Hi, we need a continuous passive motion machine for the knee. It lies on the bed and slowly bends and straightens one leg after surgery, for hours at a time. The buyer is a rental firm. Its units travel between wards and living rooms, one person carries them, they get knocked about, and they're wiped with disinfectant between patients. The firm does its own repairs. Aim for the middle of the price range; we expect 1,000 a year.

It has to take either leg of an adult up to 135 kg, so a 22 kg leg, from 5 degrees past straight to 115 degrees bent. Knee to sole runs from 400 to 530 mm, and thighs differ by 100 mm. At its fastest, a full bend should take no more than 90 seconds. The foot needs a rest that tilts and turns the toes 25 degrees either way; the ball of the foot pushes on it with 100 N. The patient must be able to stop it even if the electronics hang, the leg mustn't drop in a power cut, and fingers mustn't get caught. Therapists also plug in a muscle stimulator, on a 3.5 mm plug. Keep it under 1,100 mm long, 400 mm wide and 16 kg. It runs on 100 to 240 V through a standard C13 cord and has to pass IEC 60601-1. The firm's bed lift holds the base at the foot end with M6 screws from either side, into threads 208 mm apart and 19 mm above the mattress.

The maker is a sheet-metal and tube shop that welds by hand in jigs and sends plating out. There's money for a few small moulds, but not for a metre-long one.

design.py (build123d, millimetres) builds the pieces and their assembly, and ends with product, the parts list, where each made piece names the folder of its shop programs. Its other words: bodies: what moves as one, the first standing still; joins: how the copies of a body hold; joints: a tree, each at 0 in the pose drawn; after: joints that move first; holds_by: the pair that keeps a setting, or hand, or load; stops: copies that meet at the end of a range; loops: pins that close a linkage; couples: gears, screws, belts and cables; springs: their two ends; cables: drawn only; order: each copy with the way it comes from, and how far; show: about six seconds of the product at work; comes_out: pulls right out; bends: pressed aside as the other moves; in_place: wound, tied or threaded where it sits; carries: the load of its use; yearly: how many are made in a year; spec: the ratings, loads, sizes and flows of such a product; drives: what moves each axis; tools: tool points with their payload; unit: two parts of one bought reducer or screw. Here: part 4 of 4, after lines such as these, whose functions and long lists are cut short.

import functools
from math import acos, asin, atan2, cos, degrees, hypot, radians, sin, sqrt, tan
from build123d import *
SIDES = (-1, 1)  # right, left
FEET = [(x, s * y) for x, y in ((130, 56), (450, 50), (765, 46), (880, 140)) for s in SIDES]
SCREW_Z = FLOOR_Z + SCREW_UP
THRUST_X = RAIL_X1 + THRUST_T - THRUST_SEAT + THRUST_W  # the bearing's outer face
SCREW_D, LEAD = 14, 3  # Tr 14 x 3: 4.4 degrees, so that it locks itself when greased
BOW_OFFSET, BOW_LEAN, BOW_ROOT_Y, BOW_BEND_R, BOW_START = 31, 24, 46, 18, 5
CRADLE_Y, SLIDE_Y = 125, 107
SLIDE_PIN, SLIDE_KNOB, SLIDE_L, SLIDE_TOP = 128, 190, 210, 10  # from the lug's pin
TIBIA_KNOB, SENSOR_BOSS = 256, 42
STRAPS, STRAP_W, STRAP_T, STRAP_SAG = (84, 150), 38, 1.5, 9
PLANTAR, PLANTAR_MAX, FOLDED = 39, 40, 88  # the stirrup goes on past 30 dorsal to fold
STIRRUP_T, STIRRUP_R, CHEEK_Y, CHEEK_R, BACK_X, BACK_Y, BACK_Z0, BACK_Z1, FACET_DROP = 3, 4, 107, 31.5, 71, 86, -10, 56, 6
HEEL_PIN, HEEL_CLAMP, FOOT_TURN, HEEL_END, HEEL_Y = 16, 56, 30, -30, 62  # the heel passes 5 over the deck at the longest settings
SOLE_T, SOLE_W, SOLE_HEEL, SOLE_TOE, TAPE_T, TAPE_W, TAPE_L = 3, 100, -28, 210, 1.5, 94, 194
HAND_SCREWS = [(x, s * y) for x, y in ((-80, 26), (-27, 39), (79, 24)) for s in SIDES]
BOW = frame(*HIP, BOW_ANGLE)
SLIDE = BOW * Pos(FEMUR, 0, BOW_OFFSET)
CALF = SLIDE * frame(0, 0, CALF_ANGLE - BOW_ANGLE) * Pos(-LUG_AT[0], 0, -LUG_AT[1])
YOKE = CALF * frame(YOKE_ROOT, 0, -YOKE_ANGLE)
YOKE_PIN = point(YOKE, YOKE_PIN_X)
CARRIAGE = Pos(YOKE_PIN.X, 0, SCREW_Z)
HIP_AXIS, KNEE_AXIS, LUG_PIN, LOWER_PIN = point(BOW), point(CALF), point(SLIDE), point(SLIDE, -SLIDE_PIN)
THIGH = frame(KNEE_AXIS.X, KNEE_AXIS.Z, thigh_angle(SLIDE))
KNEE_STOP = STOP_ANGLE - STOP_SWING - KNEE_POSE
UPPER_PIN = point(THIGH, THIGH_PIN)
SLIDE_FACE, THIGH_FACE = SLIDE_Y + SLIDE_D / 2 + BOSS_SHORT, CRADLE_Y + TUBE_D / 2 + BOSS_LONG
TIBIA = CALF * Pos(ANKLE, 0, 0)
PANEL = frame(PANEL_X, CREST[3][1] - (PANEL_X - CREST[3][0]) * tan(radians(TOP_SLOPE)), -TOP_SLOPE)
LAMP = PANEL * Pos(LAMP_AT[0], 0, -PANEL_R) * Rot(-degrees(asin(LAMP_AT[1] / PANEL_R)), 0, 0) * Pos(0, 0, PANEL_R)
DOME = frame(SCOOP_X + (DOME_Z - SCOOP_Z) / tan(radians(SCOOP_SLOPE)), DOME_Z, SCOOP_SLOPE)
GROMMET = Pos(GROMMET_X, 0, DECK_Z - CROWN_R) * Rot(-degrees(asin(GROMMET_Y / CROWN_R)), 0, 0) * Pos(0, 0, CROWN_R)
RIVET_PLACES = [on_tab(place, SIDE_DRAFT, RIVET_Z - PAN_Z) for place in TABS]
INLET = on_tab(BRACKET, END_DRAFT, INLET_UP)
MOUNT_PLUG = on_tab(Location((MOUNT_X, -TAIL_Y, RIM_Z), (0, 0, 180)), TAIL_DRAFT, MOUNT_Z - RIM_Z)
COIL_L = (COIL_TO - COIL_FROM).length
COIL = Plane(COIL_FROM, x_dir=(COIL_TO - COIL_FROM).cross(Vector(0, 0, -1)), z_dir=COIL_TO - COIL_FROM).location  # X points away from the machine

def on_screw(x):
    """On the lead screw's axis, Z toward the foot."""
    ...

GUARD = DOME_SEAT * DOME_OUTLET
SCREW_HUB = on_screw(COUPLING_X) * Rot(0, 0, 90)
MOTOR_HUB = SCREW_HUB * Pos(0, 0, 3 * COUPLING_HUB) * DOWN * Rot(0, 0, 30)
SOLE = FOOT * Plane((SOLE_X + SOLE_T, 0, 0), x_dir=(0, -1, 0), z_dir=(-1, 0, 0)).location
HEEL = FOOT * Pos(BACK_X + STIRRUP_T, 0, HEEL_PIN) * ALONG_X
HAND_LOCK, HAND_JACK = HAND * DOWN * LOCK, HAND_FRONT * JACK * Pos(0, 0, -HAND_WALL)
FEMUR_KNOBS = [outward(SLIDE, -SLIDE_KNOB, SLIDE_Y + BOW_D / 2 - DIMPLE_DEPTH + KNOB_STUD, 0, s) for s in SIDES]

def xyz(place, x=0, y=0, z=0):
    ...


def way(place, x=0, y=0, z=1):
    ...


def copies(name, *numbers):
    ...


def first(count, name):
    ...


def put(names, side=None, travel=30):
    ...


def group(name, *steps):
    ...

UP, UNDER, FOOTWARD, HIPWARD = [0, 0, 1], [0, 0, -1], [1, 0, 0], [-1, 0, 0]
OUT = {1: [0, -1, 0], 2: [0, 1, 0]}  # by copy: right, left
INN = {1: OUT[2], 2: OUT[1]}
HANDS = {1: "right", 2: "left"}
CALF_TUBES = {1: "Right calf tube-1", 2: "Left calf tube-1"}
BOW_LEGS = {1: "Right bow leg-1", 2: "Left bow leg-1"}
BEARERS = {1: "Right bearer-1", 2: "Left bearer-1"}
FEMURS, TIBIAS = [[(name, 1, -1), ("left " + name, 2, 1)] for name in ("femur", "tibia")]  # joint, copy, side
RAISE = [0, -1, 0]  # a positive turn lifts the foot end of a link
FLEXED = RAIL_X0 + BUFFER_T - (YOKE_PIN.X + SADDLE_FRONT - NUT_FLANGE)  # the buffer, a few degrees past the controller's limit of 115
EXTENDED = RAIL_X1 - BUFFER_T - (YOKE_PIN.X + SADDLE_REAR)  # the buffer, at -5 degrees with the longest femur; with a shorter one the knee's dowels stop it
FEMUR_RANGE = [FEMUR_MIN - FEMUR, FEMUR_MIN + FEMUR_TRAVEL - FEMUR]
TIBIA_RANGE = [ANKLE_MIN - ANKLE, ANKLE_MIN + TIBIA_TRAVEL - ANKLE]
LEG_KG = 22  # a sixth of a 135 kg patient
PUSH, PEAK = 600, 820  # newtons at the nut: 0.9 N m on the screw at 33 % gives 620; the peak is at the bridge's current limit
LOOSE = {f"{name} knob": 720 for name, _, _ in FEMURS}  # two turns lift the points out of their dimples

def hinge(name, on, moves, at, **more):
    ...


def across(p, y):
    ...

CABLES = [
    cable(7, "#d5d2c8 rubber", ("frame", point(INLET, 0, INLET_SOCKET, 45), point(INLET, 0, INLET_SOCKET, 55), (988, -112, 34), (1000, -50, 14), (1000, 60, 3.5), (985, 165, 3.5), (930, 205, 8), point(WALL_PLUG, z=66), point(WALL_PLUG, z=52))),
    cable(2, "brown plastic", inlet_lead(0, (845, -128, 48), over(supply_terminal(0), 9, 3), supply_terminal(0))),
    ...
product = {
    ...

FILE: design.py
    "joints": [
        {"name": "carriage", "type": "slide", "on": "frame", "moves": "carriage", "at": xyz(CARRIAGE), "axis": FOOTWARD, "range": [FLEXED, EXTENDED], "after": {**LOOSE, "femur": FEMUR_RANGE[1]}},
        {"name": "screw", "type": "hinge", "on": "frame", "moves": "screw", "at": [THRUST_X, 0, SCREW_Z], "axis": FOOTWARD},
        hinge("hip", "frame", "bow", across(HIP_AXIS, 0)),  # it follows the knee, from 12 degrees with the longest femur to 126 with the shortest
        *[{"name": name, "type": "slide", "on": "bow", "moves": f"{HANDS[k]} slide", "at": xyz(SLIDE, -SLIDE_KNOB, s * SLIDE_Y), "axis": way(BOW, 1, 0, 0), "range": FEMUR_RANGE, "after": {**LOOSE, "carriage": -110}, "comes_out": True, "holds_by": [f"Femur knob stud-{k}", BOW_LEGS[k]]} for name, k, s in FEMURS],
        *[{"name": f"{name} knob", "type": "screw", "on": f"{HANDS[k]} slide", "moves": f"{HANDS[k]} knob", "at": xyz(FEMUR_KNOBS[k - 1]), "axis": OUT[k], "pitch": 1, "range": [0, 12 * 360], "comes_out": True} for name, k, _ in FEMURS],
        hinge("lug", "right slide", "calf", across(LUG_PIN, -SLIDE_FACE - 2)),
        *[hinge(f"{HANDS[k]} knee", "calf", f"{HANDS[k]} thigh", across(KNEE_AXIS, s * CRADLE_Y), range=[KNEE_STOP, 120], after={**LOOSE, "femur": femur}) for k, s, femur in zip(HANDS, SIDES, (0, FEMUR_RANGE[0]))],
        *[hinge(f"{HANDS[k]} link", f"{HANDS[k]} thigh", f"{HANDS[k]} link", across(UPPER_PIN, s * (THIGH_FACE + 2))) for k, s in zip(HANDS, SIDES)],
        *[{"name": name, "type": "slide", "on": "calf", "moves": f"{HANDS[k]} tibia", "at": xyz(CALF, TIBIA_KNOB, s * CRADLE_Y), "axis": way(CALF, 1, 0, 0), "range": TIBIA_RANGE, "comes_out": True, "holds_by": [f"Knob stud-{k}", f"Tibia tube-{k}"]} for name, k, s in TIBIAS],
        hinge("ankle", "right tibia", "stirrup", xyz(TIBIA, 0, -CHEEK_Y - 1), range=[PLANTAR - PLANTAR_MAX, PLANTAR + FOLDED], holds_by=["Friction disc-1", "Ankle disc-1"]),  # the left side is clamped alike
        {"name": "foot", "type": "hinge", "on": "stirrup", "moves": "sole", "at": xyz(HEEL), "axis": way(HEEL), "range": [-FOOT_TURN, FOOT_TURN], "holds_by": ["Heel washer-1", "Stirrup-1"]},
    ],
    "stops": [
        {"joint": "carriage", "at": FLEXED, "between": ["Lead nut-1", "Buffer-1"]}, {"joint": "carriage", "at": EXTENDED, "between": ["Carriage saddle-1", "Buffer-2"]},
        *[{"joint": name, "at": FEMUR_RANGE[0], "between": [f"Femur slide-{k}", BOW_LEGS[k]]} for name, k, _ in FEMURS],
        *[{"joint": f"{hand} knee", "at": KNEE_STOP, "between": [f"Thigh knuckle-{k}", f"Stop dowel-{k}"]} for k, hand in HANDS.items()],
        *[{"joint": name, "at": TIBIA_RANGE[0], "between": [f"Tibia tube-{k}", f"Calf knuckle-{k}"]} for name, k, _ in TIBIAS],
        *[{"joint": "ankle", "at": at, "between": ["Clamp bolt-1", "Ankle disc-1"]} for at in (PLANTAR - PLANTAR_MAX, PLANTAR + FOLDED)],
        *[{"joint": "foot", "at": s * FOOT_TURN, "between": ["Sole stud-1", "Stirrup-1"]} for s in SIDES],
    ],
    "loops": [
        {"between": ["calf", "carriage"], "at": across(YOKE_PIN, 10), "axis": RAISE},
        *[{"between": [f"{HANDS[k]} link", f"{HANDS[k]} slide"], "at": across(LOWER_PIN, s * (SLIDE_FACE + 2)), "axis": RAISE} for k, s in zip(HANDS, SIDES)],
        {"between": ["calf", "left slide"], "at": across(LUG_PIN, SLIDE_FACE + 2), "axis": RAISE},
        {"between": ["stirrup", "left tibia"], "at": xyz(TIBIA, 0, CHEEK_Y + 1), "axis": RAISE},
    ],
    "couples": [{"follows": "screw", "drive": "carriage", "ratio": -360 / LEAD, "between": ["Lead screw-1", "Lead nut-1"], "unit": True}],
    "springs": [{"copy": "Coiled cord-1", "from": ["frame", xyz(COIL)], "to": ["calf", xyz(COIL, z=COIL_L)]}],  # a cable that stretches and sags; it carries nothing
    "bends": [[lip, "Blade-1"] for lip in first(2, "Slot lip")],
    "drives": [{"joint": "carriage", "by": ["Gearbox-1", "Motor shaft-1"], "rated": PUSH, "peak": PEAK, "speed": 10, "brake": False}],  # speed: unloaded, 140 degrees a minute at the knee
    "tools": [{"on": "Strap-2", "at": xyz(CALF, STRAPS[1] + STRAP_W / 2), "payload_kg": LEG_KG}],  # the whole leg is taken at the calf
    "carries": [{"on": list(CALF_TUBES.values()), "newtons": round(LEG_KG * 9.81)}],
    "cables": CABLES,
    "order": [  # each frame is welded, reamed and plated before anything is screwed to it; all leads are plugged in before the shell is lowered
        group("carriage", put("Carriage saddle"), put("Blade", UP), *[put(f"Slide pad-{k}", OUT[k]) for k in HANDS], *[put(copies("Pad screw", 2 * k - 1, 2 * k), OUT[k]) for k in HANDS],
              put(["Lead screw", "Lead nut"], HIPWARD, 175), put(first(2, "Nut screw"), HIPWARD, 15)),
        group("hip end", put("Bearing block"), put("Buffer-1", FOOTWARD, 10)), group("foot end", put("Thrust block"), put("Buffer-2", HIPWARD, 10)),
        group("motor", put(["Gearbox", "Motor", "Motor shaft"]), put("Motor hub", HIPWARD), put("Hub grub screw-2", way(MOTOR_HUB, 1, 0, 0), 12), put("Motor housing", HIPWARD, 60), put(first(4, "Motor screw"), HIPWARD, 60)),
        group("drive", put("Rail"), put("@carriage", FOOTWARD, 680), put("@hip end", HIPWARD), put(first(4, "Block screw"), HIPWARD), put("@foot end", FOOTWARD, 50), put(first(4, "Thrust block screw"), FOOTWARD),
              put(["Bearing outer ring", "Bearing inner ring"], HIPWARD), put("Circlip", way(on_screw(0), 0, -1, 0), 15), put(["Thrust outer ring", "Thrust inner ring"], FOOTWARD, 40), put("Bearing lock nut", FOOTWARD),
              put("Screw hub", FOOTWARD), put("Hub grub screw-1", way(SCREW_HUB, 1, 0, 0), 12), put("Coupling spider", FOOTWARD), put("@motor", FOOTWARD, 45), put(first(4, "Housing screw"), FOOTWARD, 60),
              *[step for k in HANDS for step in (put(BEARERS[k], OUT[k]), put(copies("Bearer screw", *range(4 * k - 3, 4 * k + 1)), OUT[k]))], put("Mount bar", FOOTWARD), put(first(4, "Bar screw"), HIPWARD, 15)),
        group("dome", put("Cable dome"), put("Dome cord guard", way(GUARD, z=-1), 45)),  # threaded on the hand control's cable before that is wired to its key board
        group("shell", put("Shell"), put(first(2, "Slot lip"), UNDER, 70), put("Panel bezel", way(PANEL)), put("Panel", way(PANEL)), put("Power lamp", way(LAMP), 15), put("@dome", way(DOME), 40), put(first(2, "Dome screw"), way(DOME), 20),
              *[put(first(2, name), way(DOME, z=-1), 15) for name in ("Dome washer", "Dome nut")], put("Grommet", way(GROMMET), 15)),  # the knee cable's plug goes through the hole ahead of its grommet
        *[group(f"{hand} slide", put(f"Femur slide-{k}"), put(copies("Short boss", 3 * k - 2, 3 * k - 1, 3 * k), OUT[k]), put(f"Slide plug-{k}", way(BOW, 1, 0, 0))) for k, hand in HANDS.items()],
        *[group(f"{hand} thigh", put(f"Thigh tube-{k}"), put(f"Thigh knuckle-{k}", way(THIGH, -1, 0, 0)), put(f"Long boss-{k}", OUT[k]), put(f"Thigh plug-{k}", way(THIGH, 1, 0, 0))) for k, hand in HANDS.items()],
        *[group(f"{hand} tibia", put(f"Ankle hub-{k}"), put(f"Ankle disc-{k}", INN[k]), put(f"Tibia tube-{k}", OUT[k]), put(f"Tibia plug-{k}", way(CALF, 1, 0, 0))) for k, hand in HANDS.items()],
        group("sole", put("Sole plate"), put(["Sole stud", "Heel pivot"], way(SOLE)), put("Sole tape", way(SOLE)), put(first(2, "Sole washer"), way(HEEL))),
        group("foot rest", put("Stirrup"), *[put(f"Clamp nut-{k}", INN[k]) for k in HANDS], put("@sole", way(SOLE), 20), put(first(2, "Heel washer"), way(HEEL)), put("Heel screw", way(HEEL)), put("Tapped knob-3", way(HEEL)),
              *[step for k, hand in HANDS.items() for step in (put(f"Friction disc-{k}", OUT[k]), put(f"@{hand} tibia", OUT[k]), put(f"Pivot sleeve-{k + 6}", INN[k]), put(f"Ankle screw-{k}", INN[k]), put(f"Clamp bolt-{k}", INN[k], 55), put(f"Clamp sleeve-{k}", OUT[k], 40), put(f"Tapped knob-{k}", OUT[k]))]),
        group("sensor", put("Sensor plate"), put(["Knee sensor", "Sensor shaft"], OUT[2]), put("Sensor nut", INN[2])),
        group("hip frame", put("Hip axle"), put(list(BOW_LEGS.values()), way(BOW, BOW_LEAN, 0, BOW_OFFSET)), *[put(f"@{hand} slide", way(BOW, 1, 0, 0), 130) for hand in HANDS.values()], *[put([f"Femur knob-{k}", f"Femur knob stud-{k}"], OUT[k]) for k in HANDS]),
        group("cradle", put("Yoke"), put(first(2, "Yoke boss"), way(YOKE, 1, 0, 0)), put(list(CALF_TUBES.values()), way(CALF)), put(first(2, "Calf lug"), way(CALF, z=-1)), put(copies("Short boss", 7, 8), way(CALF)), put("Short boss-9", OUT[2]), *[put(f"Strap loop-{k}", OUT[k]) for k in HANDS],
              put(first(2, "Calf knuckle"), way(CALF, -1, 0, 0)),  # welded last, once the tubes are reamed
              *[step for k, hand in HANDS.items() for step in (put(f"Knee bush-{k}", INN[k]), put(f"Stop dowel-{k}", INN[k]), put(f"@{hand} thigh", INN[k]), put(f"Knee pin-{k}", OUT[k]), put(f"Knee washer-{k}", INN[k]), put(f"Knee screw-{k}", INN[k]), put(f"Hub cap-{k}", INN[k]))],
              put("Sensor coupling", OUT[2], 10), put("@sensor", OUT[2]),
              put("@hip frame", way(CALF, z=-1), 40),
              *[step for k in HANDS for step in (put(f"Thigh link-{k}", OUT[k]), put(copies("Pivot sleeve", k, k + 2, k + 4), OUT[k]), put(copies("Pivot screw", k, k + 2, k + 4), OUT[k]))],
              put("@foot rest", way(CALF, 1, 0, 0), 230), *[put([f"Stud knob-{k}", f"Knob stud-{k}"], way(CALF)) for k in HANDS], {"put": first(2, "Strap"), "in_place": "wound"}),
        group("back", put("Hand control back"), put(["Lock switch", "Lock lever"], way(HAND_LOCK, 0, -1, 0), 10)),
        group("hand control", put("Hand control front"), put("Display window", UP), put("Keypad overlay", UP), put("Stimulator socket", way(HAND_JACK, z=-1), 10), put("Socket nut", way(HAND_JACK), 10), put("Key mat", UNDER), put("Key board", UNDER), put(first(4, "Key board screw"), UNDER), put("Display", UNDER), put(first(4, "Display screw"), UNDER),
              put("Hand control cord guard", UNDER), put("Hand control gasket", UNDER), put("@back", UNDER), put(first(len(HAND_SCREWS), "Case screw"), UNDER), put(first(len(HAND_SCREWS), "Well plug"), UNDER)),
        group("tongue", put("Hip tongue"), put(first(2, "Hip post"), UP)),
        put("Pan"), put(first(4, "Standoff") + first(2, "Earth stud"), UNDER), put(first(len(FEET), "Foot"), UNDER), put(first(3, "Cable clip"), UP),
        put("@drive", UP, 80), put(first(6, "Rail screw"), UNDER), put("@tongue", UNDER), put(first(4, "Tongue screw"), UNDER), put(first(2, "Hip pad"), UNDER),
        put(first(2, "Mount screw"), UNDER), put("Power supply", UP, 70), put(first(4, "Supply washer"), UNDER), put(first(4, "Supply screw"), UNDER), put("Motor board", UP, 70), put(first(4, "Board screw"), UP),
        put("Inlet bracket", UP), put(first(2, "Bracket screw"), UNDER), put(first(2, "Bracket nut"), UP), put(["Mains inlet", "Mains rocker"], way(INLET), 40),
        *[put(first(2, name), UP) for name in ("Earth washer", "Earth terminal", "Earth nut")],
        put("@hand control", UP), put("@shell", UP, 110), *[put(f"Push rivet-{k + 1}", way(place), 15) for k, place in enumerate(RIVET_PLACES)],
        put("Hole plug", way(MOUNT_PLUG), 15), put("Mount spacer", OUT[2]), put(["Stud knob-3", "Knob stud-3"], OUT[2]),
        put("Hip block half-1", UP), put("@cradle", UP, 60), put("Hip block half-2", UP), put(first(2, "Hip screw"), UP),
        *[put(f"Yoke sleeve-{k}", OUT[k]) for k in HANDS], put("Yoke bolt", OUT[1], 65), put("Yoke nut", OUT[2]),
        {"put": ["Coiled cord-1"], "in_place": "threaded"}, {"put": ["Cable tie-1"], "in_place": "tied"},  # the cord hangs from the shell; its free end is now soldered to the sensor
        put("Sensor cap", OUT[2]), put("Cap spacer", OUT[2]), put(["Cap tail screw", "Cap head screw"], OUT[2], 40),
        put("Cord connector", way(INLET)), put("Wall plug", UP),
    ],
    "show": [
        {"move": {"ankle": PLANTAR - 5, "foot": 15, **LOOSE}, "seconds": 0.7}, {"move": {"femur": 10, "carriage": 0, "tibia": 60, "foot": 0}, "seconds": 0.7},
        {"move": {"femur": 10, "carriage": 0, **dict.fromkeys(LOOSE, 0)}, "seconds": 0.4},
        {"move": {"carriage": -510, "femur": 10}, "seconds": 2.2}, {"move": {"carriage": 8, "femur": 10}, "seconds": 2.2},
    ],
    "spec": {
        "size": [990, None, None],
        "grams": 13000, "volts": 120, "watts": 50,
        "loads": [{"on": "Sole plate-1", "newtons": 100, "way": way(SOLE, z=-1), "at": xyz(SOLE, 0, 160, SOLE_T)}],  # the ball of a resting foot
        "work": [{"drive": "carriage", "by": "motor", "out": "carriage", "travel": 520, "newtons": 373, "rated": PUSH}],
    },
}
